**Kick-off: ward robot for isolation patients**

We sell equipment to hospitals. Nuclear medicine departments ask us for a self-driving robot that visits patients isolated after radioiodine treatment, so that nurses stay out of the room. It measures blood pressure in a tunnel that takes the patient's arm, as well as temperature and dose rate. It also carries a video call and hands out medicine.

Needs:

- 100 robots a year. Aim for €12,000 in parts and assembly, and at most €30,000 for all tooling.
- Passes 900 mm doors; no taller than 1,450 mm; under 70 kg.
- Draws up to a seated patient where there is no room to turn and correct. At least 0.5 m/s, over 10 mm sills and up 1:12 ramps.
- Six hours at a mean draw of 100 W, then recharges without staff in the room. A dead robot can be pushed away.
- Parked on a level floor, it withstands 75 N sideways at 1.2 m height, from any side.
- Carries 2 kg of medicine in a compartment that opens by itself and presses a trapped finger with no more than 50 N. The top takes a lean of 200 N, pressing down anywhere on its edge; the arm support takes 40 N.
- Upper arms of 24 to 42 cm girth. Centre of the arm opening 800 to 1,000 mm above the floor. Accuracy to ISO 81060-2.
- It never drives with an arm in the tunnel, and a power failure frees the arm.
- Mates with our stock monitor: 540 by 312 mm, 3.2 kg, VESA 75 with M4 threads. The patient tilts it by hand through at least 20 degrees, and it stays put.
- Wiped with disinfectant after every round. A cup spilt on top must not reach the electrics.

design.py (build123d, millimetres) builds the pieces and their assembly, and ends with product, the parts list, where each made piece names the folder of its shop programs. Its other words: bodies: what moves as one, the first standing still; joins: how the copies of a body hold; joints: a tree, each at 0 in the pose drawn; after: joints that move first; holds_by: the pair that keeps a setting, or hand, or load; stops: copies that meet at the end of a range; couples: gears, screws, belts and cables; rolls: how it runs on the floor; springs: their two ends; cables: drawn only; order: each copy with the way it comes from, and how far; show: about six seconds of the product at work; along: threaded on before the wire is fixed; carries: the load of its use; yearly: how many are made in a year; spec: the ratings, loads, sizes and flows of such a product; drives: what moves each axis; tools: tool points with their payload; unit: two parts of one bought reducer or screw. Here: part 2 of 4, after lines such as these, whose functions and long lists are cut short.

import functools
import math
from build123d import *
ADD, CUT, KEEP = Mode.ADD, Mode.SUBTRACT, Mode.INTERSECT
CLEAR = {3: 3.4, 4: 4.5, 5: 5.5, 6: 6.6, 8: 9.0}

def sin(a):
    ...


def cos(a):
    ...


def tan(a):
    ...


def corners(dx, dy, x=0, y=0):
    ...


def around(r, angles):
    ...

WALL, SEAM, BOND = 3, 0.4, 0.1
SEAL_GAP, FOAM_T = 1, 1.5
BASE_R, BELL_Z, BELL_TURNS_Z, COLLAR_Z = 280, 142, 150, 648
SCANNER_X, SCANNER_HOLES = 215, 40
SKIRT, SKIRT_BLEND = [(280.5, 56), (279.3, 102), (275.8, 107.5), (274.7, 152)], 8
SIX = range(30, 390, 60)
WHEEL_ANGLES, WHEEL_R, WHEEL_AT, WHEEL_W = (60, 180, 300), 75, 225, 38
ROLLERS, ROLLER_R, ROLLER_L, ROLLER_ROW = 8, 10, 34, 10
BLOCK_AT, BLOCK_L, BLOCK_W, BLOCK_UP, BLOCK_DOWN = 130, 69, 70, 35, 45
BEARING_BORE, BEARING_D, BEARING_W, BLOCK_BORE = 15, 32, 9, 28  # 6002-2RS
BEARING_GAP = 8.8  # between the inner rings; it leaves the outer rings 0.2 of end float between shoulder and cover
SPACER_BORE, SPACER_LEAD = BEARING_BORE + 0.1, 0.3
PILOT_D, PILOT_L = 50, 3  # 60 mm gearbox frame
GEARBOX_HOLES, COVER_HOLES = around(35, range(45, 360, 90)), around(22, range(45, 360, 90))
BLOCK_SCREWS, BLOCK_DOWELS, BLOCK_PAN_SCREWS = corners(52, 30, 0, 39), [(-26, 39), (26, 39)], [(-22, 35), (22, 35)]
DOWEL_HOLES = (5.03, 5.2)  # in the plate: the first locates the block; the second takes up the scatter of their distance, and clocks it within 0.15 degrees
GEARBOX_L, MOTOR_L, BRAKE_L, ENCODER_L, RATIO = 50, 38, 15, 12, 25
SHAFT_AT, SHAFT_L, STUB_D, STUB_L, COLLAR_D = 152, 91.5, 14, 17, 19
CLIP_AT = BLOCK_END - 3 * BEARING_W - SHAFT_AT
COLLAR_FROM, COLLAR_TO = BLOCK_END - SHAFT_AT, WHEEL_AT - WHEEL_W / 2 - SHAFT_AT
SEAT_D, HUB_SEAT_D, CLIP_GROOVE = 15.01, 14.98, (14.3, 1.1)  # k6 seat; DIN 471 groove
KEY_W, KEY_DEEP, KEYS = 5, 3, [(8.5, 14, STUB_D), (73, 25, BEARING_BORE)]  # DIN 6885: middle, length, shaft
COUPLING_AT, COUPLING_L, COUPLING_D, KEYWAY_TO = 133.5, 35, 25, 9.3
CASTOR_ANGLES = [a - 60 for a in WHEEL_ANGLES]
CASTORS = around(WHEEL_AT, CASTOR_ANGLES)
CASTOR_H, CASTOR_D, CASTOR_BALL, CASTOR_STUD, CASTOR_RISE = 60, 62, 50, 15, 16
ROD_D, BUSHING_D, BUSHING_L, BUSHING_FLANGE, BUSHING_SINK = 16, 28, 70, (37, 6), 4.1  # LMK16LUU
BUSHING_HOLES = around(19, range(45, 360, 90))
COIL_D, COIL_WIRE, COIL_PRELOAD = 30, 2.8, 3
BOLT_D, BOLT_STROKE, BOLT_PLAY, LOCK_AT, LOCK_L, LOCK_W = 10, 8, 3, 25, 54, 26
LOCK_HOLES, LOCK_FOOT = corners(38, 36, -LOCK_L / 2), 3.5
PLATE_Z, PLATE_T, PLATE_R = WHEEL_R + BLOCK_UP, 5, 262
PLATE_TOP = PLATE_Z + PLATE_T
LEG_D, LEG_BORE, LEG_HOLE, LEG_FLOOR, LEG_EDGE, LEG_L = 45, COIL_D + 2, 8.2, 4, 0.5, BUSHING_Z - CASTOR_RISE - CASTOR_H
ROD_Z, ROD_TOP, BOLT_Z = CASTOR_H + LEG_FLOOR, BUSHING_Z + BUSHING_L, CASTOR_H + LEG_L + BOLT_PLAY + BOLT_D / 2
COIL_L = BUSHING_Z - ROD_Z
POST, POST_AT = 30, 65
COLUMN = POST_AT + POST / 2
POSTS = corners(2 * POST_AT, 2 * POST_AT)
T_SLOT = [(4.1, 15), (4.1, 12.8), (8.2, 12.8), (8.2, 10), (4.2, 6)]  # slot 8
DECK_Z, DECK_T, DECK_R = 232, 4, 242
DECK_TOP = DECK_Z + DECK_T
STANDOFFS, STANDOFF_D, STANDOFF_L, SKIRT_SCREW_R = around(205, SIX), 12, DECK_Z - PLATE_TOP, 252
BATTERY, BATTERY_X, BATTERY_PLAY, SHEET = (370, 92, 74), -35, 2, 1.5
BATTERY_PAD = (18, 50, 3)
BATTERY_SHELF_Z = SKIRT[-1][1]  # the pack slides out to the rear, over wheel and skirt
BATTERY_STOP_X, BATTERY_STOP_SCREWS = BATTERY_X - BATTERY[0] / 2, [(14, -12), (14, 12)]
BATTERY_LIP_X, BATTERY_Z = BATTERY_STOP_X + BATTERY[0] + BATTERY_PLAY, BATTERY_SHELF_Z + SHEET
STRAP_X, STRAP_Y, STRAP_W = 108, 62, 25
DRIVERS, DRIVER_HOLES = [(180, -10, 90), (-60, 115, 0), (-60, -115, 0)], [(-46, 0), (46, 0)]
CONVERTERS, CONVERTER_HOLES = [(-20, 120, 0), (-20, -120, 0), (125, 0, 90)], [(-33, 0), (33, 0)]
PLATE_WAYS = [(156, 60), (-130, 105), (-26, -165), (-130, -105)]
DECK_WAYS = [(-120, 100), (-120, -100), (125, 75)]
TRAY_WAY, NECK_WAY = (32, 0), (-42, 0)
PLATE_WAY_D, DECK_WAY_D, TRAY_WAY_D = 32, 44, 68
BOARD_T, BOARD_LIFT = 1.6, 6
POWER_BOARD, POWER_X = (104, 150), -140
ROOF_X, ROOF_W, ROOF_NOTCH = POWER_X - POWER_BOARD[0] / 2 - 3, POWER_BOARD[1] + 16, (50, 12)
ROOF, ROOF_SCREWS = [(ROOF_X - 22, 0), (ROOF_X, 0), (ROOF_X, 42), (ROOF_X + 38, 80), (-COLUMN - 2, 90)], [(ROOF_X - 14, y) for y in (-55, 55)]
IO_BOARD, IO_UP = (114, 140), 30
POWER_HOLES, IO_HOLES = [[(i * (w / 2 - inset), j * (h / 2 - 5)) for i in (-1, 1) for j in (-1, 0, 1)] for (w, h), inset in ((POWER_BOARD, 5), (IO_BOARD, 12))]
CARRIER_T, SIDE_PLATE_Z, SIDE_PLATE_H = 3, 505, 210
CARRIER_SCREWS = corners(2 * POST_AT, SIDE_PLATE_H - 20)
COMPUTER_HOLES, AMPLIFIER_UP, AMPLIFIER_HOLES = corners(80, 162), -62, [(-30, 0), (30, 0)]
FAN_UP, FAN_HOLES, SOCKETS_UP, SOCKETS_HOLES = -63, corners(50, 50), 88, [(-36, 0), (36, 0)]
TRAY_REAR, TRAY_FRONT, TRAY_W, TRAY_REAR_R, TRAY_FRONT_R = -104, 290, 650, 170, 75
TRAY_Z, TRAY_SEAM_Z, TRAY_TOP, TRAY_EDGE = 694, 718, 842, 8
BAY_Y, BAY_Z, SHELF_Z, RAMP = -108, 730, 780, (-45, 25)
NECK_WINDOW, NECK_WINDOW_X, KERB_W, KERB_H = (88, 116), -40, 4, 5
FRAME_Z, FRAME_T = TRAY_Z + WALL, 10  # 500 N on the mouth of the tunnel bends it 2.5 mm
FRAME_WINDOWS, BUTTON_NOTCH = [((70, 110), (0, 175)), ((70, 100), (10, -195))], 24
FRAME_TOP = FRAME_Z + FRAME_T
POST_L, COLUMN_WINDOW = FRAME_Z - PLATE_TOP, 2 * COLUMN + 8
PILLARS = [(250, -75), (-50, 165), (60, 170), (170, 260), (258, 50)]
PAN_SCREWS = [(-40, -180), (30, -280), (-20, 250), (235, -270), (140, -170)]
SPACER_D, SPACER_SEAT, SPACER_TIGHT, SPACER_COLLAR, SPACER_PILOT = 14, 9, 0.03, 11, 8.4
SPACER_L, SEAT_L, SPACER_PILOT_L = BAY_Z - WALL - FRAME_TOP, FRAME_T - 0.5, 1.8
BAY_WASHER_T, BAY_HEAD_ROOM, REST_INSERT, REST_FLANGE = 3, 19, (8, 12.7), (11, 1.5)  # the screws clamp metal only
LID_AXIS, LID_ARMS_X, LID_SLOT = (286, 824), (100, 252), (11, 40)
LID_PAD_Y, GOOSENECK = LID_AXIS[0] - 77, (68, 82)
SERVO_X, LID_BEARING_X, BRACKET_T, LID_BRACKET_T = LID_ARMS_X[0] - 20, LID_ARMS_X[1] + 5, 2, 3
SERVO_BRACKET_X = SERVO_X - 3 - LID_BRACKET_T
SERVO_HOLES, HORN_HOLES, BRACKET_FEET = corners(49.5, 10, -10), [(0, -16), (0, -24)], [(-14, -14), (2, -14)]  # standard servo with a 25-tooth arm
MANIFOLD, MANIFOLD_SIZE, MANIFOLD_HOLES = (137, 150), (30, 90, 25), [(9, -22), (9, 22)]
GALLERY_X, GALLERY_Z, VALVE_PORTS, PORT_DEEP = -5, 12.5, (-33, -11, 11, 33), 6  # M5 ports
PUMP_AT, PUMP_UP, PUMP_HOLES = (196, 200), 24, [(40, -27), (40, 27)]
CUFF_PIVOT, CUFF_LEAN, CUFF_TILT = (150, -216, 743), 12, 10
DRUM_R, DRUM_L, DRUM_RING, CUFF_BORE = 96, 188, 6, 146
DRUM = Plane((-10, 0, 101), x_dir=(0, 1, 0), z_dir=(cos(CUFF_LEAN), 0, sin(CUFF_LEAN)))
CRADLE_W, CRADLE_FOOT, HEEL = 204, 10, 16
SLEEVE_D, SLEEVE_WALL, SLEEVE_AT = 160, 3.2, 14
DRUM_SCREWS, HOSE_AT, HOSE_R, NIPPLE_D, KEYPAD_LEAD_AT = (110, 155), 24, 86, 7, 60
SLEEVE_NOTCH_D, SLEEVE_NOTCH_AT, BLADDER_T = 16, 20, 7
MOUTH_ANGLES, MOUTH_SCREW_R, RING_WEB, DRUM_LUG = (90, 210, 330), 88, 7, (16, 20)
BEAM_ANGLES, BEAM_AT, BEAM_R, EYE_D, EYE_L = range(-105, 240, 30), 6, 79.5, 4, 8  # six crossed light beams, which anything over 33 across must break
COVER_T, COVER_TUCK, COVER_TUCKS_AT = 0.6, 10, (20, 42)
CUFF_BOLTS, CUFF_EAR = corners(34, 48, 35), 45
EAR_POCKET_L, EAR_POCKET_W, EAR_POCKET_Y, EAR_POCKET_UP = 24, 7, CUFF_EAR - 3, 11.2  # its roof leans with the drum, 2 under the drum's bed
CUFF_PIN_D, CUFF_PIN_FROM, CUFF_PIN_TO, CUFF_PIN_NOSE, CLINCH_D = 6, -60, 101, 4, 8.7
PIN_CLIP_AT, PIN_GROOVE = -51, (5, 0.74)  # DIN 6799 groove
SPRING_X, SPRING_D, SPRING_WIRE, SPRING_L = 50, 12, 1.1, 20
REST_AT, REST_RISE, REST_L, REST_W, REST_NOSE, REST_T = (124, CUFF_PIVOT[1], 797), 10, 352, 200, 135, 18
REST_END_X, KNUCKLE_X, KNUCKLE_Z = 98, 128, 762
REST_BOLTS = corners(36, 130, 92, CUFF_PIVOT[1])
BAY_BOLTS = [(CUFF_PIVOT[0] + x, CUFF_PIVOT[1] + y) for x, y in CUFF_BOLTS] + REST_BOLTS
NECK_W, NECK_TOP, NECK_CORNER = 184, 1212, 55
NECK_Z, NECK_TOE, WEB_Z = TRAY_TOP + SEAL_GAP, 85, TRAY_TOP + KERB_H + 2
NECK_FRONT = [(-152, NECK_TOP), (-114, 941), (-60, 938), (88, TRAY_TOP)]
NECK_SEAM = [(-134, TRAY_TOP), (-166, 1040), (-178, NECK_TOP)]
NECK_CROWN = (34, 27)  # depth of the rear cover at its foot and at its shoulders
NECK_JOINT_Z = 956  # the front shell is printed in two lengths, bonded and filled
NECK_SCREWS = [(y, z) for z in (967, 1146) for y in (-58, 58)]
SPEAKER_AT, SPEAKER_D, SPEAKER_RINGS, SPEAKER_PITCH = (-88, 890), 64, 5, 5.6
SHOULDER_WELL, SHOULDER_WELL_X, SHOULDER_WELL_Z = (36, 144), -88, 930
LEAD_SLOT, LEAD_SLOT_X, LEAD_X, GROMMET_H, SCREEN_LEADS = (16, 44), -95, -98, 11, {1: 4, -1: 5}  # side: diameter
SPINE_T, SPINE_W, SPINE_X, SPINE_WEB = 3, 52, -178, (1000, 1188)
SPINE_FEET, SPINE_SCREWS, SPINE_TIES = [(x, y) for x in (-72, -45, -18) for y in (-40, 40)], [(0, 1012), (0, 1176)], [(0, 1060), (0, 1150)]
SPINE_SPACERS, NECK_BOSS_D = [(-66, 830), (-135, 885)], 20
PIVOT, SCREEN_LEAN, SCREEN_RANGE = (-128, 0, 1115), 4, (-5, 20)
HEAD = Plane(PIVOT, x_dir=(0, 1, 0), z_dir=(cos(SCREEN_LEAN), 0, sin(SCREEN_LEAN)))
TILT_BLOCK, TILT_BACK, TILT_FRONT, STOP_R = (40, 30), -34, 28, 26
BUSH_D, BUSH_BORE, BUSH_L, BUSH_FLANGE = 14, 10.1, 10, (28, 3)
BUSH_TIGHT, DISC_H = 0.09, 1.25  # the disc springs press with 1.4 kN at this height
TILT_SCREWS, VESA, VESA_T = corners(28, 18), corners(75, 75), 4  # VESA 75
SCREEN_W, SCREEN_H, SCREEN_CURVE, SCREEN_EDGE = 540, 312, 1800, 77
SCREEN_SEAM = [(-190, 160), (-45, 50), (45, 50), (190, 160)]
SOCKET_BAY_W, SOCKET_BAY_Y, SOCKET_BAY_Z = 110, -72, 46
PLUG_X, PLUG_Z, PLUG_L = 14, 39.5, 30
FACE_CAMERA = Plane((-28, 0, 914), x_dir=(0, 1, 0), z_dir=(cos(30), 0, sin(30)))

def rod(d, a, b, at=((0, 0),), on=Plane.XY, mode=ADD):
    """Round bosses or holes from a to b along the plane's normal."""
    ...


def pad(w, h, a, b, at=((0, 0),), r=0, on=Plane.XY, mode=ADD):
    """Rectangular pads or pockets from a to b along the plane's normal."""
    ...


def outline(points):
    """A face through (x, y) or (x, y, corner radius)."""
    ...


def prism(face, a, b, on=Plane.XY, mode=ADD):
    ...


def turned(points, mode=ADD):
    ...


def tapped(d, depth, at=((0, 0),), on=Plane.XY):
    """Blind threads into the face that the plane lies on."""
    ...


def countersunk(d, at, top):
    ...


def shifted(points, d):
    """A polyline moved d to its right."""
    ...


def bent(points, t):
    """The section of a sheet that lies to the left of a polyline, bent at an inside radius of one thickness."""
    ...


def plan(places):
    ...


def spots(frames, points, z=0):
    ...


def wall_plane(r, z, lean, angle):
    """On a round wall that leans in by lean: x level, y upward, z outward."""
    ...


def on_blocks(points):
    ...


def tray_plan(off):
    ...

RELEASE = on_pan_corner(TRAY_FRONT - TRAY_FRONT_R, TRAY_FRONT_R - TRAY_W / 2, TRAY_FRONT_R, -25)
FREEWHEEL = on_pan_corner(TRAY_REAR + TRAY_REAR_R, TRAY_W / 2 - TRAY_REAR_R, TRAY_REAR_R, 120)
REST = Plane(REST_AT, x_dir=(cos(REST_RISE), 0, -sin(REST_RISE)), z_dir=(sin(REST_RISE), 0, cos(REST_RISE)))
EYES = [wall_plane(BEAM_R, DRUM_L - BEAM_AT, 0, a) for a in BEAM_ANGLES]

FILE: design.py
def rest_plan(inset, z):
    x, y = REST_NOSE - REST_L, REST_W / 2 - inset
    with BuildSketch(REST.offset(z)) as s:
        with Locations((x, 0)):
            Ellipse(REST_NOSE - inset, y)
            Rectangle(20 - x, 2 * y, align=(Align.MIN, Align.CENTER))
    return s.sketch.face()


def make_arm_rest():
    x, y, z = REST_AT
    cheeks = (-y - REST_W / 2 + 0.5, -y + REST_W / 2 - 0.5)
    with BuildPart() as p:
        extrude(rest_plan(0, 0), REST_T, dir=-REST.z_dir)
        fillet(p.edges().filter_by(REST), 3)
        loft([rest_plan(10, 1 - REST_T), rest_plan(36, -REST_T - 22)], ruled=True)
        loft([rest_plan(18, -REST_T - 0.5), rest_plan(43, -REST_T - 23)], ruled=True, mode=CUT)
        prism(outline([(x + 5, z - 10), (x + 5, BAY_Z), (58, BAY_Z, 22), (24, z - 6, 22), (0, z + 4), (0, z + 10)]), *cheeks, Plane.XZ)
        rod(26, SHELF_Z, z + 20, [(-72, y + 62)])
        loft([rest_plan(6, 1), rest_plan(44, -13)], ruled=True, mode=CUT)
        prism(outline([(-BASE_R, BAY_Z), (REST_END_X, BAY_Z), (REST_END_X, z + 5, 6), (-BASE_R, z + 80)]), 0, TRAY_W, Plane.XZ, KEEP)
        prism(outline([(REST_END_X, BAY_Z), (KNUCKLE_X, BAY_Z), (KNUCKLE_X, KNUCKLE_Z, 14), (REST_END_X, KNUCKLE_Z)]), *cheeks, Plane.XZ)
        pad(74, 110, BAY_Z - 1, z - 20, [(REST_END_X - 41, y)], 6, mode=CUT)
        pad(50, 26, BAY_Z - 1, KNUCKLE_Z, [(REST_END_X + 10, y)], mode=CUT)  # hose way
        rod(SPACER_COLLAR + 0.4, BAY_Z, BAY_Z + SPACER_PILOT_L + REST_FLANGE[1], REST_BOLTS, mode=CUT)
        rod(REST_INSERT[0], BAY_Z, BAY_Z + SPACER_PILOT_L + REST_INSERT[1] + 2, REST_BOLTS, mode=CUT)
    return p.part


def on_drum(along, up):
    v = DRUM.from_local_coords((0, up, along))
    return v.X, v.Z


def make_cuff_cradle():
    """The heel meets the base at full tilt, the foot at rest."""
    heel = (HEEL * sin(CUFF_TILT) - CRADLE_FOOT) / cos(CUFF_TILT)
    under = Plane(DRUM.origin, x_dir=DRUM.x_dir, z_dir=-DRUM.y_dir)
    side = outline([(-HEEL, heel), (28, -CRADLE_FOOT), (66, -CRADLE_FOOT, 14), (*on_drum(84, -DRUM_R - 4), 30), (*on_drum(DRUM_L + 2, -DRUM_R - 4), 22),
                    (*on_drum(DRUM_L + 2, 14), 32), (*on_drum(-3, 14), 26)])
    ends = (-EAR_POCKET_L / 2, EAR_POCKET_L / 2)
    pocket = outline([(x, -CRADLE_FOOT) for x in ends] + [(x, EAR_POCKET_UP + x * tan(CUFF_LEAN)) for x in reversed(ends)])
    with BuildSketch() as seam:
        add(Face(side.outer_wire().offset_2d(-4)))
        add(Face(side.outer_wire().offset_2d(-5.5)), mode=CUT)
    with BuildPart() as p:
        prism(side, -CRADLE_W / 2, CRADLE_W / 2, Plane.XZ)
        fillet(p.edges().filter_by(Plane.XZ), 3.5)
        for s in (-1, 1):
            prism(seam.sketch, s * (CRADLE_W / 2 - 0.6), s * CRADLE_W / 2, Plane.XZ, CUT)
        pad(2 * DRUM_R, 4 * DRUM_R, -40, DRUM_L + 10, [(0, DRUM_R)], DRUM_R, DRUM, CUT)
        pad(64, 94, 40, DRUM_L - 14, [(-62, -47), (62, -47)], 4, DRUM, CUT)
        for y in (-EAR_POCKET_Y, EAR_POCKET_Y):
            prism(pocket, y - EAR_POCKET_W / 2, y + EAR_POCKET_W / 2, Plane.XZ, CUT)
        rod(CUFF_PIN_D + 0.3, CUFF_PIN_FROM, CRADLE_W, on=Plane.ZX, mode=CUT)
        pad(HEEL + 8, 3, -6.5, 6.5, [(3 - HEEL / 2, PIN_CLIP_AT)], mode=CUT)
        rod(14, -CRADLE_FOOT, -1, CUFF_BOLTS, mode=CUT)
        rod(SPRING_D + 2, -CRADLE_FOOT, SPRING_L - CRADLE_FOOT, [(SPRING_X, 0)], mode=CUT)
        rod(CLEAR[4], 0, DRUM_R + 10, [(0, s) for s in DRUM_SCREWS], under, CUT)
    return p.part


def make_cuff_drum():
    with BuildPart() as p:
        rod(2 * DRUM_R, DRUM_RING, DRUM_L - DRUM_RING)
        rod(2 * (DRUM_R - WALL), 0, DRUM_L, mode=CUT)
        rod(CLEAR[4], 0, DRUM_R + 1, [(0, s) for s in DRUM_SCREWS], Plane.XZ, CUT)
        rod(6, 0, -DRUM_R - 1, [(0, KEYPAD_LEAD_AT)], Plane.XZ, CUT)
    return p.part


def end_ring():
    """The cover's hoop snaps into the undercut recess of its face."""
    spigot, bore, seat = DRUM_R - WALL - BOND, CUFF_BORE / 2, SLEEVE_D / 2 + 0.3
    turned([(DRUM_R, DRUM_RING), (DRUM_R, 0, 4), (bore + 10.8, 0), (bore + 11.6, 1.6), (bore + 11.6, 3), (bore + 7, 3), (bore, SLEEVE_AT - 3), (bore, SLEEVE_AT),
            (seat, SLEEVE_AT), (seat, SLEEVE_AT + 4), (seat + 0.6, SLEEVE_AT + 5), (seat + 1.8, SLEEVE_AT + 5), (seat + 1.8, RING_WEB), (spigot - 2, RING_WEB), (spigot - 2, SLEEVE_AT),
            (spigot - 0.6, SLEEVE_AT), (spigot, SLEEVE_AT - 1), (spigot, DRUM_RING)])


def make_cuff_ring():
    with BuildPart() as p:
        end_ring()
        pad(18, NIPPLE_D + 1, 0, SLEEVE_AT + 5, [(0, -HOSE_R - 0.2)], 4, mode=CUT)  # for nipple and keypad lead
    return p.part


def make_mouth_ring():
    """It carries the light barrier that senses an arm. With its three screws out, sleeve and bladder slide from the drum."""
    with BuildPart() as p:
        end_ring()
        for a in MOUTH_ANGLES:
            pad(10, DRUM_LUG[0] + 1, RING_WEB, SLEEVE_AT, [(MOUTH_SCREW_R + 1, 0)], on=Plane.XY.rotated((0, 0, -a)), mode=CUT)
        rod(CLEAR[3], 0, RING_WEB, around(MOUTH_SCREW_R, [-a for a in MOUTH_ANGLES]), mode=CUT)
        for a in BEAM_ANGLES:
            rod(EYE_D + 2 * BOND, -10, EYE_L, on=wall_plane(BEAM_R, BEAM_AT, 0, -a), mode=CUT)
    return p.part


def make_drum_lug():
    with BuildPart() as p:
        pad(10, DRUM_LUG[0], -DRUM_LUG[1], 0, [(MOUTH_SCREW_R, 0)])
        rod(2 * (DRUM_R - WALL - BOND), -DRUM_LUG[1], 0, mode=KEEP)
        rod(4, -8, 0, [(MOUTH_SCREW_R, 0)], mode=CUT)
    return p.part


def make_cuff_sleeve():
    with BuildPart() as p:
        rod(SLEEVE_D, SLEEVE_AT, DRUM_L - SLEEVE_AT)
        rod(SLEEVE_D - 2 * SLEEVE_WALL, 0, DRUM_L, mode=CUT)
        rod(SLEEVE_NOTCH_D, 0, DRUM_R, [(0, SLEEVE_NOTCH_AT)], Plane.XZ, CUT)
    return p.part


def make_cuff_bladder():
    r, a, b = SLEEVE_D / 2 - SLEEVE_WALL, SLEEVE_AT, DRUM_L - SLEEVE_AT
    with BuildPart() as p:
        turned([(r, a), (r, b), (r - BLADDER_T, b, 4), (r - BLADDER_T, a, 4)])
        turned([(r - 1.5, a + 4), (r - 1.5, b - 4), (r + 1.5 - BLADDER_T, b - 4), (r + 1.5 - BLADDER_T, a + 4)], CUT)
        rod(NIPPLE_D, r - 3, DRUM_R, [(0, HOSE_AT)], Plane.XZ, CUT)
    return p.part


def make_cuff_cover():
    """Four tucks give the cloth 80 mm of slack between its stiff end funnels; it needs 65 to lie on the thinnest arm from end to end."""
    bore, lining, t = CUFF_BORE / 2, SLEEVE_D / 2 - SLEEVE_WALL - BLADDER_T, COVER_T
    funnel = [(lining, SLEEVE_AT + 0.7), (bore, SLEEVE_AT - 3), (bore + 7, 3), (bore + 11.5, 3), (bore + 11.5, 1.6), (bore + 11, 0.6), (bore + 7.5, 0.6), (lining - t, SLEEVE_AT)]
    middle, inner, back, face = lining - 1.5 * t, lining - 3 * t, [], []
    for a in COVER_TUCKS_AT:
        b = a + COVER_TUCK
        back += [(lining, b + t), (middle - t, b + t), (middle - t, a + t), (inner, a + t), (inner, b + 2), (lining, b + 8)]
        face += [(lining - t, b), (middle, b), (middle, a), (inner - t, a), (inner - t, b + 2), (lining - t, b + 8)]
    half = back[::-1] + funnel + face
    with BuildPart() as p:
        turned(half + [(r, DRUM_L - z) for r, z in half[::-1]])
        pad(18, NIPPLE_D + 1, 0, 3, [(0, -HOSE_R - 0.2)], 4, mode=CUT)
        for on in EYES:
            rod(EYE_D + 1.5, -10, 1, on=on, mode=CUT)
    return p.part


def make_cuff_keypad():
    with BuildPart() as p:
        rod(2 * DRUM_R + 1.8, 40, 150)
        pad(66, 96, 0, -2 * DRUM_R, [(0, 96)], 5, Plane.XZ, KEEP)
        rod(9, -DRUM_R + 5, -DRUM_R - 0.4, [(x, s) for x in (-19, 19) for s in (62, 84, 130)], Plane.XZ)
        rod(2 * DRUM_R, 30, 160, mode=CUT)
        rod(20, 0, -2 * DRUM_R, [(0, 112)], Plane.XZ, CUT)
    return p.part


def make_start_key():
    with BuildPart() as p:
        rod(20, -DRUM_R + 5, -DRUM_R - 2.5, [(0, 112)], Plane.XZ)
        fillet(p.edges().sort_by(Axis.Y)[-1], 1.2)
        rod(2 * DRUM_R, 30, 160, mode=CUT)
    return p.part


def make_cuff_base():
    low = -CRADLE_FOOT - 3
    with BuildPart() as p:
        prism(bent([(-CUFF_EAR, 7), (-CUFF_EAR, low), (CUFF_EAR, low), (CUFF_EAR, 7)], 3), -9, 9, Plane.YZ)
        pad(84, 70, low, -CRADLE_FOOT, [(22, 0)], 4)
        rod(CUFF_PIN_D + 0.1, -60, 60, on=Plane.XZ, mode=CUT)
        rod(CLINCH_D, low, 0, CUFF_BOLTS, mode=CUT)
    return p.part


def make_cuff_pin():
    """Its nose finds the ears of the base, and a screw in its end draws it."""
    r, (groove, wide) = CUFF_PIN_D / 2, PIN_GROOVE
    with BuildPart() as p:
        turned([(0, CUFF_PIN_FROM), (r / 2, CUFF_PIN_FROM), (r, CUFF_PIN_FROM + CUFF_PIN_NOSE), (r, PIN_CLIP_AT - wide), (groove / 2, PIN_CLIP_AT - wide),
                (groove / 2, PIN_CLIP_AT), (r, PIN_CLIP_AT), (r, CUFF_PIN_TO), (0, CUFF_PIN_TO)])
        tapped(3, 6, on=Plane.XY.offset(CUFF_PIN_TO))
    return p.part


def make_cuff_spring():
    return tube(SPRING_D, SPRING_D - 2 * SPRING_WIRE, SPRING_L)


# ---- Neck and screen
def seam_x(z):
    """The bowed seam between the neck's shells."""
    return sum(x * math.prod((z - b) / (a - b) for _, b in NECK_SEAM if b != a) for x, a in NECK_SEAM)


def neck_body(off):
    top, knee, shoulder, toe = shifted(NECK_FRONT, -off)
    low, y = TRAY_TOP - 30, NECK_W / 2 + off
    toe = (toe[0] + (toe[1] - low) * (toe[0] - shoulder[0]) / (shoulder[1] - toe[1]), low)
    top = (top[0] + (top[0] - knee[0]) / 10, top[1] + (top[1] - knee[1]) / 10)
    with BuildPart() as swell:
        pad(146 + 2 * off, 160 + 2 * off, -26, 2 + off, r=50 + off, on=HEAD)
        fillet(swell.faces().sort_by(Axis.X)[-1].edges(), 7 + off)
    with BuildPart() as p:
        prism(outline([top, (*knee, 16 - off), (*shoulder, 50 + off), toe, (-220, low), (-220, top[1])]), -NECK_W, NECK_W, Plane.XZ)
        prism(outline([(-y, low + 5), (y, low + 5), (y, NECK_TOP + off, NECK_CORNER + off), (-y, NECK_TOP + off, NECK_CORNER + off)]), -230, 200, Plane.YZ, KEEP)
        rim = [e for e in p.edges() if e.bounding_box().min.X > -200 and e.center().Z > low + 6 and (abs(e.center().Y) > 1 or e.center().Z > NECK_TOP - 10)]
        fillet(rim, 10 + off)
        add(swell.part)
        pad(SHOULDER_WELL[0] - 2 * off, SHOULDER_WELL[1] - 2 * off, SHOULDER_WELL_Z + off, NECK_JOINT_Z, [(SHOULDER_WELL_X, 0)], 8 - off, mode=CUT)
    return p.part


@functools.cache
def neck_shell():
    with BuildSketch() as behind:
        with BuildLine():
            a, b, c = [(seam_x(z), z) for z in (TRAY_TOP - 50, (TRAY_TOP + NECK_TOP) / 2, NECK_TOP + 50)]
            ThreePointArc(a, b, c)
            Polyline(c, (-300, c[1]), (-300, a[1]), a)
        make_face()
    grille = [(SPEAKER_AT[0] + x, SPEAKER_AT[1] + z) for ring in range(SPEAKER_RINGS + 1)
              for x, z in around(SPEAKER_PITCH * ring, [60 * k / max(ring, 1) for k in range(max(6 * ring, 1))])]
    with BuildPart() as room:
        add(neck_body(-WALL))
        rod(10, -230, -100, NECK_SCREWS, Plane.YZ, CUT)
        rod(NECK_BOSS_D, -230, -100, SPINE_SCREWS, Plane.YZ, CUT)
        pad(50, NECK_W, WEB_Z, WEB_Z + 6, [(-50, s * (SPINE_W / 2 + SEAM + NECK_W / 2)) for s in (-1, 1)], 4, mode=CUT)  # webs that steady the foot on the spine
    with BuildPart() as p:
        add(neck_body(0))
        add(room.part, mode=CUT)
        prism(behind.sketch, -NECK_W, NECK_W, Plane.XZ, CUT)
        split(bisect_by=Plane.XY.offset(NECK_Z))
        split(bisect_by=Plane.YZ.offset(NECK_TOE), keep=Keep.BOTTOM)
        for y, z in SPINE_SCREWS:
            rod(NECK_BOSS_D, SPINE_X, SPINE_X + 25, [(y, z)], Plane.YZ)
        rod(NECK_BOSS_D + 1, SPINE_X - 5, SPINE_X + 2 * SPINE_T, SPINE_SCREWS, Plane.YZ, CUT)
        rod(3.3, SPINE_X, SPINE_X + 20, SPINE_SCREWS, Plane.YZ, CUT)
        for y, z in NECK_SCREWS:
            rod(2.8, seam_x(z) - 3, seam_x(z) + 14, [(y, z)], Plane.YZ, CUT)
            rod(11, seam_x(z) - 3, seam_x(z) + 1.5, [(y, z)], Plane.YZ, CUT)
        rod(98, -5, 5, on=HEAD, mode=CUT)
        rod(13, -5, 5, VESA, HEAD, CUT)
        rod(2.2, -NECK_W, NECK_W, grille, Plane.XZ, CUT)
        pad(*LEAD_SLOT, SHOULDER_WELL_Z - WALL, SHOULDER_WELL_Z, [(LEAD_SLOT_X, 0)], 8, mode=CUT)
        rod(20, -22, -2, on=FACE_CAMERA)
        rod(14 + 2 * BOND, -23, 20, on=FACE_CAMERA, mode=CUT)
    return p.part


def make_neck_front():
    with BuildPart() as p:
        add(neck_shell())
        split(bisect_by=Plane.XY.offset(NECK_JOINT_Z))
    return p.part


def make_neck_foot():
    with BuildPart() as p:
        add(neck_shell())
        split(bisect_by=Plane.XY.offset(NECK_JOINT_Z), keep=Keep.BOTTOM)
    return p.part


def neck_crown(off):
    """The rear cover's body: half ellipses at even steps along its outline."""
    straight, r = NECK_TOP - NECK_CORNER - TRAY_TOP + 10, NECK_CORNER + off
    run, sections = straight + NECK_CORNER * math.radians(86), []
    for k in range(33):
        s = run * k / 32
        a = math.degrees(max(s - straight, 0) / NECK_CORNER)
        z = TRAY_TOP - 10 + min(s, straight) + r * sin(a)
        half = NECK_W / 2 - NECK_CORNER + r * cos(a)
        deep = (NECK_CROWN[0] + (NECK_CROWN[1] - NECK_CROWN[0]) * min(s / straight, 1) + off) * cos(a)
        x = seam_x(z) - 0.6 - off / 3
        with BuildSketch(Plane.XY.offset(z)) as section:
            with BuildLine():
                arc = Spline([(x - (deep - off / 3) * sin(t), half * cos(t)) for t in range(0, 181, 15)])
                Line(arc @ 1, arc @ 0)
            make_face()
        sections.append(section.sketch.face())
    with BuildPart() as p:
        loft(sections)
    return p.part


def make_neck_cover():
    with BuildPart() as room:
        add(neck_crown(-WALL))
        rod(14, -230, -100, NECK_SCREWS, Plane.YZ, CUT)
    with BuildPart() as p:
        add(neck_crown(0))
        split(bisect_by=Plane.XY.offset(NECK_Z))
        add(room.part, mode=CUT)
        for y, z in NECK_SCREWS:
            rod(10, seam_x(z) - 3, seam_x(z) + 1.45, [(y, z)], Plane.YZ)
            rod(8, -230, seam_x(z) - 5, [(y, z)], Plane.YZ, CUT)
        rod(4, -230, -100, NECK_SCREWS, Plane.YZ, CUT)
    return p.part


def make_neck_gasket():
    """Closed-cell foam under the rim of the neck's foot and cover, squeezed by a third; it bridges the joint of tray and collar."""
    rear, crown = seam_x(NECK_Z) - NECK_CROWN[0], 210
    with BuildSketch() as s:
        with Locations((rear + crown, 0)):
            Circle(crown)
        with Locations((NECK_TOE, 0)):
            Rectangle(2 * crown, NECK_W - 1, align=(Align.MAX, Align.CENTER), mode=KEEP)
        fillet(s.vertices(), 14)
        with Locations((NECK_WINDOW_X - NECK_WINDOW[0] / 2 - KERB_W - 0.5, 0)):
            RectangleRounded(155, NECK_W - 20, 6, align=(Align.MIN, Align.CENTER), mode=CUT)
    with BuildPart() as p:
        extrude(s.sketch, FOAM_T)
    return p.part


def make_neck_kerb():
    with BuildPart() as p:
        pad(*[size + 2 * KERB_W for size in NECK_WINDOW], 0, KERB_H, r=6 + KERB_W)
        pad(*NECK_WINDOW, 0, KERB_H, r=6, mode=CUT)
    return p.part


def make_hinge_cover():
    with BuildPart() as room:
        Sphere(45.5)
        split(bisect_by=Plane.XY.offset(TILT_FRONT - 2.5), keep=Keep.BOTTOM)
    with BuildPart() as p:
        Sphere(48)
        pad(100, 100, -11, TILT_FRONT, mode=KEEP)
        rod(97, TILT_FRONT - 10, TILT_FRONT)
        add(room.part, mode=CUT)
        pad(TILT_BLOCK[0] + 0.6, TILT_BLOCK[1] + 0.6, 0, TILT_FRONT, mode=CUT)
    return p.part


def screen_face(z):
    """All that lies in front of the screen's curve, which has its ends at z."""
    with BuildSketch() as s:
        with Locations((0, z + math.sqrt(SCREEN_CURVE**2 - SCREEN_W**2 / 4))):
            Circle(SCREEN_CURVE)
        Rectangle(SCREEN_W + 40, 300, mode=KEEP)
    return s.sketch


def picture_room():
    with BuildPart() as p:
        prism(screen_face(SCREEN_EDGE - 1.5), 8 - SCREEN_H / 2, SCREEN_H / 2 - 16, Plane.XZ)
        pad(SCREEN_W - 16, SCREEN_H, 0, 100, mode=KEEP)
    return p.part


def screen_back(sunk):
    x, edge = SCREEN_W / 2, SCREEN_EDGE - 10 + sunk
    with BuildPart() as p:
        for y, crown in ((-SCREEN_H / 2, 47), (0, 26), (SCREEN_H / 2, 44)):
            with BuildSketch(Plane.XZ.offset(y)):
                with BuildLine():
                    ThreePointArc((-x, edge), (0, crown + sunk), (x, edge))
                    Polyline((x, edge), (x, 90), (-x, 90), (-x, edge))
                make_face()
        loft()
    return p.part


def plug_tip(video, mode=ADD):
    """HDMI type A, or a 5.5 mm barrel."""
    on = Plane((0, SOCKET_BAY_Y, PLUG_Z), x_dir=(1, 0, 0), z_dir=(0, 1, 0))
    pad(14, 4.5, 0, 9, [(-PLUG_X, 0)], 1, on, mode) if video else rod(5.5, 0, 9, [(PLUG_X, 0)], on, mode)
    return on


def make_screen():
    back, x = TILT_FRONT + VESA_T, SCREEN_W / 2
    with BuildPart() as seam:
        prism(outline(SCREEN_SEAM + shifted(SCREEN_SEAM, 2.5)[::-1]), back, SCREEN_EDGE)
        add(screen_back(1), mode=CUT)
    with BuildPart() as p:
        add(screen_back(0))
        split(bisect_by=Plane.XY.offset(back))
        add(seam.part, mode=CUT)
        prism(screen_face(SCREEN_EDGE), -SCREEN_H, SCREEN_H, Plane.XZ, CUT)
        add(picture_room(), mode=CUT)
        rod(4, back, back + 9, VESA, mode=CUT)
        pad(SOCKET_BAY_W, 100, back, SOCKET_BAY_Z, [(0, SOCKET_BAY_Y - 50)], 6, mode=CUT)
        plug_tip(True, CUT)
        plug_tip(False, CUT)
        pad(34, 74, 35, 63, [(32 - x, -82)], 6, mode=CUT)
        pad(10, 44, 59, 64, [(26 - x, -82)], 5)
        rod(7, 60, 64, [(26 - x, -111)])
    return p.part


def make_video_plug():
    with BuildPart() as p:
        pad(20, 10.5, -PLUG_L, 0, [(-PLUG_X, 0)], 3, plug_tip(True))
    return p.part


def make_power_plug():
    with BuildPart() as p:
        rod(10, -PLUG_L, 0, [(PLUG_X, 0)], plug_tip(False))
    return p.part


def make_screen_glass():
    with BuildPart() as p:
        add(picture_room())
        prism(screen_face(SCREEN_EDGE - 0.5), -SCREEN_H, SCREEN_H, Plane.XZ, CUT)
    return p.part


def spine_half(side, back):
    """A cheek with a foot on the tray frame and a rear flange that laps the other half's."""
    x, _, z = PIVOT
    t, y, front = SPINE_T, side * SPINE_W / 2, back + 3 * SPINE_T
    cheek = outline([(-80, FRAME_TOP + 10), (-10, FRAME_TOP + 10), (-10, 850, 20), (-122, 915, 20), (-140, 1050, 8), (-158, 1062, 6), (-158, z - 22, 4), (x + 16, z - 22, 15),
                     (x + 16, z + 16, 15), (-158, z + 16, 4), (-158, SPINE_WEB[1]), (front, SPINE_WEB[1]), (front, SPINE_WEB[0]), (-150, 862, 20), (-80, 850, 4)])
    prism(cheek, -y, side * t - y, Plane.XZ)
    prism(bent([(front, y), (back, y), (back, -16 * side)][::side], t), *SPINE_WEB)
    prism(bent([(y - side * t, FRAME_TOP + 10), (y - side * t, FRAME_TOP), (y + 28 * side, FRAME_TOP)][::side], t), -80, -10, Plane.YZ)
    rod(10.1, -SPINE_W, SPINE_W, [(x, z)], Plane.XZ, CUT)
    rod(CLEAR[6], -SPINE_W, SPINE_W, SPINE_SPACERS, Plane.XZ, CUT)
    rod(CLEAR[5], FRAME_TOP, FRAME_TOP + t, SPINE_FEET, mode=CUT)
    rod(CLEAR[5], back, back + t, SPINE_TIES, Plane.YZ, CUT)
    rod(4.8, back, back + t, SPINE_SCREWS, Plane.YZ, CUT)


def make_left_spine():
    with BuildSketch() as arc:
        with BuildLine():
            way = CenterArc(PIVOT[::2], STOP_R, 180 + SCREEN_RANGE[0] + 0.3, SCREEN_RANGE[1] - SCREEN_RANGE[0] - 0.6)
        SlotArc(way, 8.8)
    with BuildPart() as p:
        spine_half(-1, SPINE_X)
        prism(arc.sketch, 0, SPINE_W, Plane.XZ, CUT)
    return p.part


def make_right_spine():
    with BuildPart() as p:
        spine_half(1, SPINE_X + SPINE_T)
    return p.part


def make_spine_spacer():
    return tube(20, 8, SPINE_W - 2 * SPINE_T)


def make_tilt_block():
    with BuildPart() as p:
        pad(*TILT_BLOCK, TILT_BACK, TILT_FRONT)
        rod(BUSH_D, -SPINE_W, SPINE_W, on=Plane.YZ, mode=CUT)
        tapped(4, 10, TILT_SCREWS, Plane.XY.offset(TILT_FRONT))
        tapped(5, 11, on=Plane((-TILT_BLOCK[0] / 2, 0, -STOP_R), z_dir=(-1, 0, 0)))
    return p.part


def make_friction_bush():
    r, (flange, t) = (BUSH_D + BUSH_TIGHT) / 2, BUSH_FLANGE
    with BuildPart() as p:
        turned([(BUSH_BORE / 2, 0.5), (BUSH_BORE / 2 + 0.5, 0), (flange / 2 - 0.5, 0), (flange / 2, 0.5), (flange / 2, t),
                (r, t), (r, t + BUSH_L - 0.5), (r - 0.5, t + BUSH_L), (BUSH_BORE / 2, t + BUSH_L)])
    return p.part


def make_vesa_plate():
    with BuildPart() as p:
        rod(120, 0, VESA_T)
        rod(4.8, 0, VESA_T, VESA, mode=CUT)
        countersunk(4, TILT_SCREWS, VESA_T)
    return p.part

# ---- Frame
DRIVER_PLACES = [Pos(x, y, PLATE_TOP) * Rot(0, 0, a) for x, y, a in DRIVERS]
CONVERTER_PLACES = [Pos(x, y, DECK_TOP) * Rot(0, 0, a) for x, y, a in CONVERTERS]
CASTOR_PLACES = [Rot(0, 0, a) * Pos(WHEEL_AT, 0) for a in CASTOR_ANGLES]
LOCKS = spots(CASTOR_PLACES, [(-LOCK_AT, 0)], PLATE_Z)
STRAP_SCREWS = corners(2 * STRAP_X, 2 * STRAP_Y)
SCANNER_SCREWS = corners(SCANNER_HOLES, SCANNER_HOLES, SCANNER_X)
BRACKET_SCREWS = [(x + along, LID_AXIS[0] + y) for x in (SERVO_BRACKET_X, LID_BEARING_X) for y, along in BRACKET_FEET]
MANIFOLD_SCREWS = [(MANIFOLD[0] + x, MANIFOLD[1] + y) for x, y in MANIFOLD_HOLES]
PUMP, BATTERY_STOP = Pos(*PUMP_AT, FRAME_TOP) * Rot(0, 0, -90), Pos(BATTERY_STOP_X, 0, DECK_TOP)
AIR_SET_SCREWS = MANIFOLD_SCREWS + plan(spots([PUMP], PUMP_HOLES))
DRAINS, DRAIN_D = [(x, LID_PAD_Y) for x in LID_ARMS_X], 8
PAN_RELIEFS = BRACKET_SCREWS + AIR_SET_SCREWS + DRAINS


def tube(d, bore, length):
    with BuildPart() as p:
        rod(d, 0, length)
        rod(bore, 0, length, mode=CUT)
    return p.part


def make_chassis_plate():
    with BuildPart() as p:
        with BuildSketch():
            Circle(PLATE_R)
            with PolarLocations(WHEEL_AT + 17, 3, WHEEL_ANGLES[0]):
                RectangleRounded(80, 142, 6, mode=CUT)
        extrude(amount=PLATE_T)
        for d, at in ((CLEAR[8], POSTS), (BUSHING_D + 0.3, CASTORS), (CLEAR[6], on_blocks(BLOCK_SCREWS) + STANDOFFS), (PLATE_WAY_D, PLATE_WAYS),
                      *[(d, on_blocks([dowel])) for d, dowel in zip(DOWEL_HOLES, BLOCK_DOWELS)],
                      (4, around(SKIRT_SCREW_R, SIX) + STRAP_SCREWS + plan(spots(DRIVER_PLACES, DRIVER_HOLES) + spots(CASTOR_PLACES, BUSHING_HOLES) + spots(LOCKS, LOCK_HOLES)))):
            rod(d, 0, PLATE_T, at, mode=CUT)
    return p.part


def make_sensor_deck():
    with BuildPart() as p:
        rod(2 * DECK_R, 0, DECK_T)
        pad(POST + 1, POST + 1, 0, DECK_T, POSTS, 1, mode=CUT)
        pad(5, 42, 0, DECK_T, [(BATTERY_STOP_X, 0)], 1, mode=CUT)
        for d, at in ((CLEAR[6], STANDOFFS), (DECK_WAY_D, DECK_WAYS), (CLEAR[3], SCANNER_SCREWS), (3, [(POWER_X + x, y) for x, y in POWER_HOLES]),
                      (4, ROOF_SCREWS + plan(spots(CONVERTER_PLACES, CONVERTER_HOLES) + spots([BATTERY_STOP], BATTERY_STOP_SCREWS)))):
            rod(d, 0, DECK_T, at, mode=CUT)
    return p.part


def make_deck_standoff():
    with BuildPart() as p:
        rod(STANDOFF_D, 0, STANDOFF_L)
        tapped(6, 14, on=Plane.XY.offset(STANDOFF_L))
        tapped(6, 14, on=Plane.YX)
    return p.part


def make_castor_leg():
    """A cup for the spring, clamped between castor and rod. Its rim meets the bolt, or at full rise the bushing's flange."""
    with BuildPart() as p:
        rod(LEG_D, 0, LEG_L)
        rod(LEG_BORE, LEG_FLOOR, LEG_L, mode=CUT)
        chamfer(p.edges().group_by(Axis.Z)[-1], LEG_EDGE)
        rod(LEG_HOLE, 0, LEG_FLOOR, mode=CUT)
    return p.part


def make_castor_spring():
    return tube(COIL_D, COIL_D - 2 * COIL_WIRE, COIL_L)


def post_section():
    side = [(POST / 2 - 1, POST / 2), *T_SLOT, *[(-x, y) for x, y in T_SLOT[::-1]], (1 - POST / 2, POST / 2)]
    return [(round(x * cos(a) - y * sin(a), 3), round(x * sin(a) + y * cos(a), 3)) for a in range(0, 360, 90) for x, y in side]


def make_column_post():
    with BuildPart() as p:
        prism(outline(post_section()), 0, POST_L)
        rod(6.8, 0, POST_L, mode=CUT)
        rod(8, 0, 24, mode=CUT)
        rod(8, POST_L - 24, POST_L, mode=CUT)
    return p.part


def make_tray_frame():
    with BuildPart() as p:
        prism(tray_plan(-18), 0, FRAME_T)
        for d, at in ((CLEAR[8], POSTS), (5, SPINE_FEET), (SPACER_SEAT, BAY_BOLTS), (CLEAR[4], PILLARS + BRACKET_SCREWS), (TRAY_WAY_D, [TRAY_WAY]),
                      (DECK_WAY_D, [NECK_WAY]), (DRAIN_D, DRAINS), (4, PAN_SCREWS + AIR_SET_SCREWS)):
            rod(d, 0, FRAME_T, at, mode=CUT)
        for size, middle in FRAME_WINDOWS:
            pad(*size, 0, FRAME_T, [middle], 15, mode=CUT)
        rod(BUTTON_NOTCH, 0, FRAME_T, plan([on.offset(-18).location for on in (RELEASE, FREEWHEEL)]), mode=CUT)
    return p.part


def make_skirt_block():
    inner = shifted(SKIRT, -WALL - BOND)
    with BuildPart() as p:
        prism(outline([(SKIRT_SCREW_R - 9, PLATE_TOP), (BASE_R, PLATE_TOP), (BASE_R, PLATE_TOP + 30), (PLATE_R + 2, PLATE_TOP + 30),
                       (PLATE_R + 2, PLATE_TOP + 7, 4), (SKIRT_SCREW_R - 9, PLATE_TOP + 7)]), -13, 13, Plane.XZ)
        turned([(0, inner[2][1]), inner[2], inner[3], (0, inner[3][1])], KEEP)
        rod(CLEAR[4], PLATE_TOP, PLATE_TOP + 8, [(SKIRT_SCREW_R, 0)], mode=CUT)
    return p.part


def make_battery_spacer():
    return tube(10, 5, BATTERY_SHELF_Z - PLATE_TOP)


def make_battery_tray():
    x = BATTERY_LIP_X + SHEET
    with BuildPart() as p:
        prism(bent([(BATTERY_STOP_X + 30, 0), (x, 0), (x, 25)], SHEET), -BATTERY[1] / 2, BATTERY[1] / 2, Plane.XZ)
        pad(STRAP_W, 2 * STRAP_Y + 16, 0, SHEET, [(-STRAP_X, 0), (STRAP_X, 0)], 2)
        rod(CLEAR[4], 0, SHEET, STRAP_SCREWS, mode=CUT)
    return p.part


def make_battery_strap():
    y, h = BATTERY[1] / 2 + BATTERY_PLAY, BATTERY[2] + BATTERY_PLAY
    with BuildPart() as p:
        prism(bent([(-STRAP_Y - 8, 0), (-y, 0), (-y, h), (y, h), (y, 0), (STRAP_Y + 8, 0)], SHEET), -STRAP_W / 2, STRAP_W / 2, Plane.YZ)
        rod(CLEAR[4], 0, SHEET, [(0, -STRAP_Y), (0, STRAP_Y)], mode=CUT)
    return p.part


def make_battery_pad():
    with BuildPart() as p:
        pad(*BATTERY_PAD[:2], 0, BATTERY_PAD[2], r=3)
    return p.part


def make_battery_stop():
    with BuildPart() as p:
        prism(bent([(0, -30), (0, 0), (22, 0)], BRACKET_T), -20, 20, Plane.XZ)
        rod(CLEAR[4], 0, BRACKET_T, BATTERY_STOP_SCREWS, mode=CUT)
    return p.part


def make_board_cover():
    """A roof over the power board, which sheds drips behind it; leads and air pass at its open sides."""
    with BuildPart() as p:
        prism(bent(ROOF, BRACKET_T), -ROOF_W / 2, ROOF_W / 2, Plane.XZ)
        pad(*ROOF_NOTCH, ROOF[0][0], ROOF_X, [(0, ROOF_NOTCH[1] / 2)], on=Plane.YZ, mode=CUT)
        rod(CLEAR[4], 0, BRACKET_T, ROOF_SCREWS, mode=CUT)
    return p.part


def carrier(threads):
    pad(2 * COLUMN - 4, SIDE_PLATE_H, 0, CARRIER_T, r=5)
    rod(CLEAR[5], 0, CARRIER_T, CARRIER_SCREWS, mode=CUT)
    rod(3, 0, CARRIER_T, [(x, y + up) for holes, up in threads for x, y in holes], mode=CUT)


def make_side_plate():
    with BuildPart() as p:
        carrier([(COMPUTER_HOLES, 0), (IO_HOLES, IO_UP), (AMPLIFIER_HOLES, AMPLIFIER_UP)])
    return p.part


def make_fan_plate():
    with BuildPart() as p:
        carrier([(FAN_HOLES, FAN_UP), (SOCKETS_HOLES, SOCKETS_UP)])
        rod(57, 0, CARRIER_T, [(0, FAN_UP)], mode=CUT)
        pad(44, 16, 0, CARRIER_T, [(0, SOCKETS_UP)], 4, mode=CUT)
    return p.part


def make_camera_bracket():
    with BuildPart() as p:
        prism(bent([(-COLUMN + 2, 0), (-40, 0), (-40, 30), (40, 30), (40, 0), (COLUMN - 2, 0)], BRACKET_T), -28, 28, Plane.XZ)
        rod(CLEAR[5], 0, BRACKET_T, [(-POST_AT, 0), (POST_AT, 0)], mode=CUT)
        rod(CLEAR[3], 25, 35, [(0, -20), (0, 20)], mode=CUT)
        rod(16, 25, 35, mode=CUT)
    return p.part


def board(size, holes):
    with BuildPart() as p:
        pad(*size, 0, BOARD_T)
        rod(3.2, 0, BOARD_T, holes, mode=CUT)
    return p.part


def make_power_board():
    return board(POWER_BOARD, POWER_HOLES)


def make_control_board():
    return board(IO_BOARD, IO_HOLES)


# ---- Wheel drives; z runs outward along the axle
def make_bearing_block():
    seat, r = BLOCK_L - 3 * BEARING_W, BEARING_D / 2
    with BuildPart() as p:
        pad(BLOCK_W, BLOCK_UP + BLOCK_DOWN, 0, BLOCK_L, [(0, (BLOCK_UP - BLOCK_DOWN) / 2)])
        turned([(0, 0), (PILOT_D / 2 + 0.5, 0), (PILOT_D / 2, 0.5), (PILOT_D / 2, PILOT_L + 0.5), (BLOCK_BORE / 2, PILOT_L + 0.5), (BLOCK_BORE / 2, seat), (r, seat),
                (r, BLOCK_L - 0.5), (r + 0.5, BLOCK_L), (0, BLOCK_L)], CUT)
        tapped(5, 11, GEARBOX_HOLES, Plane.YX)
        tapped(3, 9, COVER_HOLES, Plane.XY.offset(BLOCK_L))
        tapped(6, 13, [(z, x) for x, z in BLOCK_SCREWS], Plane.ZX.offset(BLOCK_UP))
        rod(5, BLOCK_UP - 8, BLOCK_UP, [(z, x) for x, z in BLOCK_DOWELS], Plane.ZX, CUT)
        rod(4.8, BLOCK_UP - 10, BLOCK_UP, [(z, x) for x, z in BLOCK_DOWELS], Plane.ZX, CUT)
        tapped(4, 11, BLOCK_PAN_SCREWS, Plane.XZ.offset(BLOCK_DOWN))
    return p.part


def make_bearing_cover():
    with BuildPart() as p:
        rod(58, 0, 3)
        rod(27, 0, 3, mode=CUT)
        countersunk(3, COVER_HOLES, 3)
    return p.part


def make_bearing_spacer():
    """It rides on the shaft between the inner rings, so the second bearing is pressed home with no load on the balls."""
    with BuildPart() as p:
        add(tube(COLLAR_D, SPACER_BORE, BEARING_GAP))
        chamfer(p.edges().filter_by(GeomType.CIRCLE).sort_by(SortBy.RADIUS)[:2], SPACER_LEAD)
    return p.part


def make_wheel_shaft():
    stub, seat, collar, hub, (groove, wide) = STUB_D / 2 - 0.01, SEAT_D / 2, COLLAR_D / 2, HUB_SEAT_D / 2, CLIP_GROOVE
    with BuildPart() as p:
        turned([(0, 0), (stub - 0.5, 0), (stub, 0.5), (stub, STUB_L - 0.5), (seat, STUB_L), (seat, CLIP_AT - wide), (groove / 2, CLIP_AT - wide), (groove / 2, CLIP_AT), (seat, CLIP_AT),
                (seat, COLLAR_FROM), (collar, COLLAR_FROM), (collar, COLLAR_TO), (hub, COLLAR_TO), (hub, SHAFT_L - 0.5), (hub - 0.5, SHAFT_L), (0, SHAFT_L)])
        for z, length, d in KEYS:
            pad(KEY_W, length, d / 2 - KEY_DEEP, d, [(0, z)], KEY_W / 2, Plane.YZ, CUT)
        tapped(6, 12, on=Plane.XY.offset(SHAFT_L))
    return p.part


def make_coupling():
    with BuildPart() as p:
        rod(COUPLING_D, 0, COUPLING_L)
        rod(STUB_D, 0, COUPLING_L, mode=CUT)
        chamfer(p.edges().filter_by(GeomType.CIRCLE).sort_by(SortBy.RADIUS)[:2], 0.5)
        pad(KEYWAY_TO, KEY_W, 0, COUPLING_L, [(KEYWAY_TO / 2, 0)], mode=CUT)
    return p.part


# ---- Bought parts, to their catalogue sizes
def make_gearbox():
    with BuildPart() as p:
        pad(60, 60, -8, 0, r=4)
        rod(58, -GEARBOX_L, -8)
        rod(PILOT_D - 0.03, 0, PILOT_L)
        rod(CLEAR[5], -8, 0, GEARBOX_HOLES, mode=CUT)
        turned([(0, -GEARBOX_L), (7.05, -GEARBOX_L), (7.05, -24.1), (20, -24.1), (20, -7.9), (8.55, -7.9), (8.55, PILOT_L), (0, PILOT_L)], CUT)
    return p.part


def make_gearbox_output():
    with BuildPart() as p:
        turned([(0, -24), (19.5, -24), (19.5, -8), (8.5, -8), (8.5, 3.5), (6.99, 3.5), (6.99, 20.5), (6.5, 21), (0, 21)])
        pad(KEY_W - 0.02, 14, 0, 9, [(0, 12.5)], KEY_W / 2, Plane.YZ)
    return p.part


def make_motor_stator():
    with BuildPart() as p:
        turned([(4.05, 0), (30, 0), (30, MOTOR_L), (4.05, MOTOR_L), (4.05, MOTOR_L - 5.9), (18.4, MOTOR_L - 5.9), (18.4, 5.9), (4.05, 5.9)])
    return p.part


def make_motor_rotor():
    with BuildPart() as p:
        rod(8, -BRAKE_L - 8, MOTOR_L + 18)
        rod(36, 6, MOTOR_L - 6)
    return p.part


ROLLER_PLACES = [Rot(0, 0, 180 * k / ROLLERS) * Pos(WHEEL_R - ROLLER_R, 0, ROLLER_ROW * (-1) ** k) * Rot(90, 0, 0) for k in range(2 * ROLLERS)]


def make_wheel_hub():
    with BuildPart() as p:
        h, r = WHEEL_W / 2, WHEEL_R - 4
        turned([(7.5, -h), (16, -h), (16, -5), (46, -5), (48, -14), (r, -14), (r, 14), (48, 14), (46, 5), (16, 5), (16, h), (7.5, h)])
        pad(9.8, KEY_W, -h, h, [(4.9, 0)], mode=CUT)
        with Locations(*ROLLER_PLACES):
            Box(2 * ROLLER_R + 1, 2 * ROLLER_R + 0.6, ROLLER_L + 0.4, mode=CUT)
            Cylinder(2, ROLLER_L + 4)
    return p.part


def make_wheel_roller():
    h = ROLLER_L / 2
    end = math.sqrt(WHEEL_R**2 - h**2) - WHEEL_R + ROLLER_R
    with BuildPart() as p:
        with BuildSketch(Plane.XZ):
            with BuildLine():
                ThreePointArc((end, -h), (ROLLER_R, 0), (end, h))
                Polyline((end, h), (2.03, h), (2.03, -h), (end, -h))
            make_face()
        revolve(axis=Axis.Z)
    return p.part


def key(length):
    with BuildPart() as p:
        pad(KEY_W, length, 0, KEY_W, r=KEY_W / 2, on=Plane.YZ)
    return p.part


def ring(d, bore, width):
    with BuildPart() as p:
        add(tube(d, bore, width))
        chamfer(p.edges().filter_by(GeomType.CIRCLE), 0.3)
    return p.part


def make_circlip():
    with BuildPart() as p:
        add(tube(19.5, CLIP_GROOVE[0], 1))
        pad(10, 3, 0, 1, [(8, 0)], mode=CUT)
    return p.part


def make_pin_clip():
    with BuildPart() as p:
        add(tube(11, PIN_GROOVE[0], 0.7))
        pad(6, 4.1, 0, 0.7, [(3, 0)], mode=CUT)
    return p.part


def make_castor_case():
    r, centre = CASTOR_D / 2, CASTOR_BALL / 2 - CASTOR_H
    with BuildPart() as p:
        turned([(0, centre - 7), (r - 4, centre - 7), (r, centre), (r, -5), (4, -5), (4, CASTOR_STUD - 0.8), (3.2, CASTOR_STUD), (0, CASTOR_STUD)])
        hexagon(41, -5, 0)
        with Locations((0, 0, centre)):
            Sphere(CASTOR_BALL / 2 + 0.03, mode=CUT)
    return p.part


def make_castor_ball():
    with BuildPart() as p:
        Sphere(CASTOR_BALL / 2)
    return p.part


def make_castor_rod():
    with BuildPart() as p:
        rod(ROD_D, 0, ROD_TOP - ROD_Z)
        chamfer(p.edges().filter_by(GeomType.CIRCLE), 0.5)
        tapped(8, 20, on=Plane.XY.offset(ROD_TOP - ROD_Z))
        tapped(8, 20, on=Plane.YX)
    return p.part


def make_castor_bushing():
    w, t = BUSHING_FLANGE
    with BuildPart() as p:
        pad(w, w, 0, t, r=4)
        rod(BUSHING_D, 0, BUSHING_L)
        chamfer(p.edges().sort_by(Axis.Z)[-1], 0.5)
        rod(ROD_D + 0.04, 0, BUSHING_L, mode=CUT)
        rod(CLEAR[4], 0, t, BUSHING_HOLES, mode=CUT)
        rod(7.5, 0, BUSHING_SINK, BUSHING_HOLES, mode=CUT)
    return p.part


def make_castor_lock():
    """It hangs under the chassis plate."""
    axis = [(0, BOLT_Z - PLATE_Z)]
    with BuildPart() as p:
        pad(LOCK_W, 2 * (PLATE_Z - BOLT_Z), -LOCK_L, 0, axis, on=Plane.YZ)
        pad(LOCK_L, LOCK_W + 20, -LOCK_FOOT, 0, [(-LOCK_L / 2, 0)], 3)
        rod(CLEAR[4], -LOCK_FOOT, 0, LOCK_HOLES, mode=CUT)
        rod(BOLT_D + 0.1, -32, 0, axis, Plane.YZ, CUT)
        rod(BOLT_D + 4.1, -36 - BOLT_STROKE, -32, axis, Plane.YZ, CUT)
    return p.part


def make_lock_bolt():
    axis = [(0, BOLT_Z - PLATE_Z)]
    with BuildPart() as p:
        rod(BOLT_D, -32, BOLT_STROKE + 0.5, axis, Plane.YZ)
        chamfer(p.edges().sort_by(Axis.X)[-1], 0.5)
        rod(BOLT_D + 4, -36, -32, axis, Plane.YZ)
    return p.part


def hexagon(af, a, b, mode=ADD):
    prism(outline(around(af / 2 / cos(30), range(0, 360, 60))), a, b, mode=mode)


@functools.cache
def screw(name):
    """A standard screw by its name; the head bears on z = 0 (countersunk: its top lies there)."""
    kind, size = name.split()
    d, length = map(float, size.lstrip("M").split("x"))
    r = d / 2
    with BuildPart() as p:
        shank = [(0, -length), (0.8 * r, -length), (r, 0.2 * r - length)]
        if kind == "ISO4762":
            head, top, af = {3: 2.75, 4: 3.5, 5: 4.25, 6: 5, 8: 6.5}[d], d, {3: 2.5, 4: 3, 5: 4, 6: 5, 8: 6}[d]
            turned([*shank, (r, 0), (head, 0), (head, top), (0, top)])
        elif kind == "ISO7380":
            head, top, af = {3: 2.85, 4: 3.8, 5: 4.75, 6: 5.25}[d], 0.55 * d, {3: 2, 4: 2.5, 5: 3, 6: 4}[d]
            turned([*shank, (r, 0), (head, 0), (head, top, 0.42 * d), (0, top)])
        elif kind == "ISO10642":
            top, af = 0, {3: 2, 4: 2.5}[d]
            turned([*shank, (r, -0.62 * d), (1.12 * d, 0), (0, 0)])
        else:
            top, af = 0.83 * d, 0.7 * d
            turned([(0, -length), (0.2 * r, -length), (r, 0.8 * d - length), (r, 0), (0.95 * d, 0), (0.95 * d, top, 0.35 * d), (0, top)])
        hexagon(af, top - 0.4 * d, top, CUT)
    return p.part


def nut(d, af, height):
    with BuildPart() as p:
        hexagon(af, 0, height)
        rod(d, 0, height, mode=CUT)
    return p.part


def lock_nut(d, af, body, height):
    r = af / 2
    with BuildPart() as p:
        turned([(d / 2, 0), (r, 0), (1.17 * r, 0.14 * r), (1.17 * r, body - 0.14 * r), (r, body), (0.94 * r, body), (0.8 * r, height), (d / 2, height)])
        hexagon(af + 0.01, 0, height, KEEP)
    return p.part


def make_clinch_nut():
    with BuildPart() as p:
        turned([(3, -0.9), (CLINCH_D / 2, -0.9), (CLINCH_D / 2, 0), (5.5, 0), (5.5, 4), (3, 4)])
    return p.part


def disc(d, height):
    with BuildPart() as p:
        rod(d, 0, height)
    return p.part


def barb(z):
    """The outline of a spigot for hose of 4 mm bore, from its root at z."""
    return [(2.1, z), (2.1, z + 5), (2.5, z + 5), (1.9, z + 10), (1.4, z + 10)]


def make_hose_barb():
    with BuildPart() as p:
        turned([(1.4, -5), (2.5, -5), (2.5, 0), *barb(4)])
        hexagon(8, 0, 4)
        rod(2.8, 0, 4, mode=CUT)
    return p.part


def make_hose_nipple():
    """An elbow whose flange is welded inside the bladder."""
    inside = SLEEVE_D / 2 - SLEEVE_WALL - 1.5
    with BuildPart() as spout:
        turned([(0, -HOSE_AT - 4), (NIPPLE_D / 2, -HOSE_AT - 4), (NIPPLE_D / 2, 0), *barb(0), (0, 10)])
    with BuildPart() as p:
        add(tube(2 * inside, 2 * inside - 2, DRUM_L))
        rod(11, 0, DRUM_R, [(0, HOSE_AT)], Plane.XZ, KEEP)
        rod(NIPPLE_D - 0.4, inside - 0.5, HOSE_R, [(0, HOSE_AT)], Plane.XZ)
        add(Pos(0, -HOSE_R) * Rot(180, 0, 0) * spout.part)
        rod(2.8, -10, HOSE_AT + 2, [(0, -HOSE_R)], mode=CUT)
        rod(2.6, 0, HOSE_R, [(0, HOSE_AT)], Plane.XZ, CUT)
    return p.part


def ported(d, length):
    """A valve or sensor on an M5 stud."""
    with BuildPart() as p:
        add(stepped((5, -5, 0), (8, 0, 4), (d, 4, length)))
        rod(2.8, -5, 2, mode=CUT)
    return p.part


def make_air_pump():
    with BuildPart() as body:
        turned([(0, -94), (19, -94, 2), (19, -38), (21.5, -38), (21.5, 0, 3), (0, 0)])
    with BuildPart() as outlet:
        turned([(1.4, 0), *barb(0)])
    head = Plane((0, 0, 0), x_dir=(0, -1, 0), z_dir=(-1, 0, 0))
    with BuildPart() as p:
        add(head * Pos(0, PUMP_UP) * body.part)
        add(head * Pos(0, GALLERY_Z) * outlet.part)
        pad(40, 66, 0, 3, [(40, 0)], 4)
        pad(40, 22, 0, 10, [(40, 0)])
        rod(CLEAR[4], 0, 3, PUMP_HOLES, mode=CUT)
    return p.part


def grommet(d, t):
    r = d / 2
    with BuildPart() as p:
        turned([(r - 2, -1.5), (r, -1.5), (r + 0.7, 0), (r, 0), (r, t), (r + 1.5, t), (r + 1.5, t + 1.5), (r - 2, t + 1.5)])
    return p.part


def stepped(*steps):
    """A round part from (diameter, from, to) steps, its top edge rounded."""
    with BuildPart() as p:
        for d, a, b in steps:
            rod(d, a, b)
        fillet(p.edges().sort_by(Axis.Z)[-1], min(d / 8, (b - a) / 2))
    return p.part


def make_pivot_screw():
    with BuildPart() as p:
        turned([(0, -68), (3.2, -68), (4, -67.2), (4, -55), (4.5, -55), (4.99, -54.5), (4.99, 0), (8, 0), (8, 7), (0, 7)])
        hexagon(5, 3, 7, CUT)
    return p.part
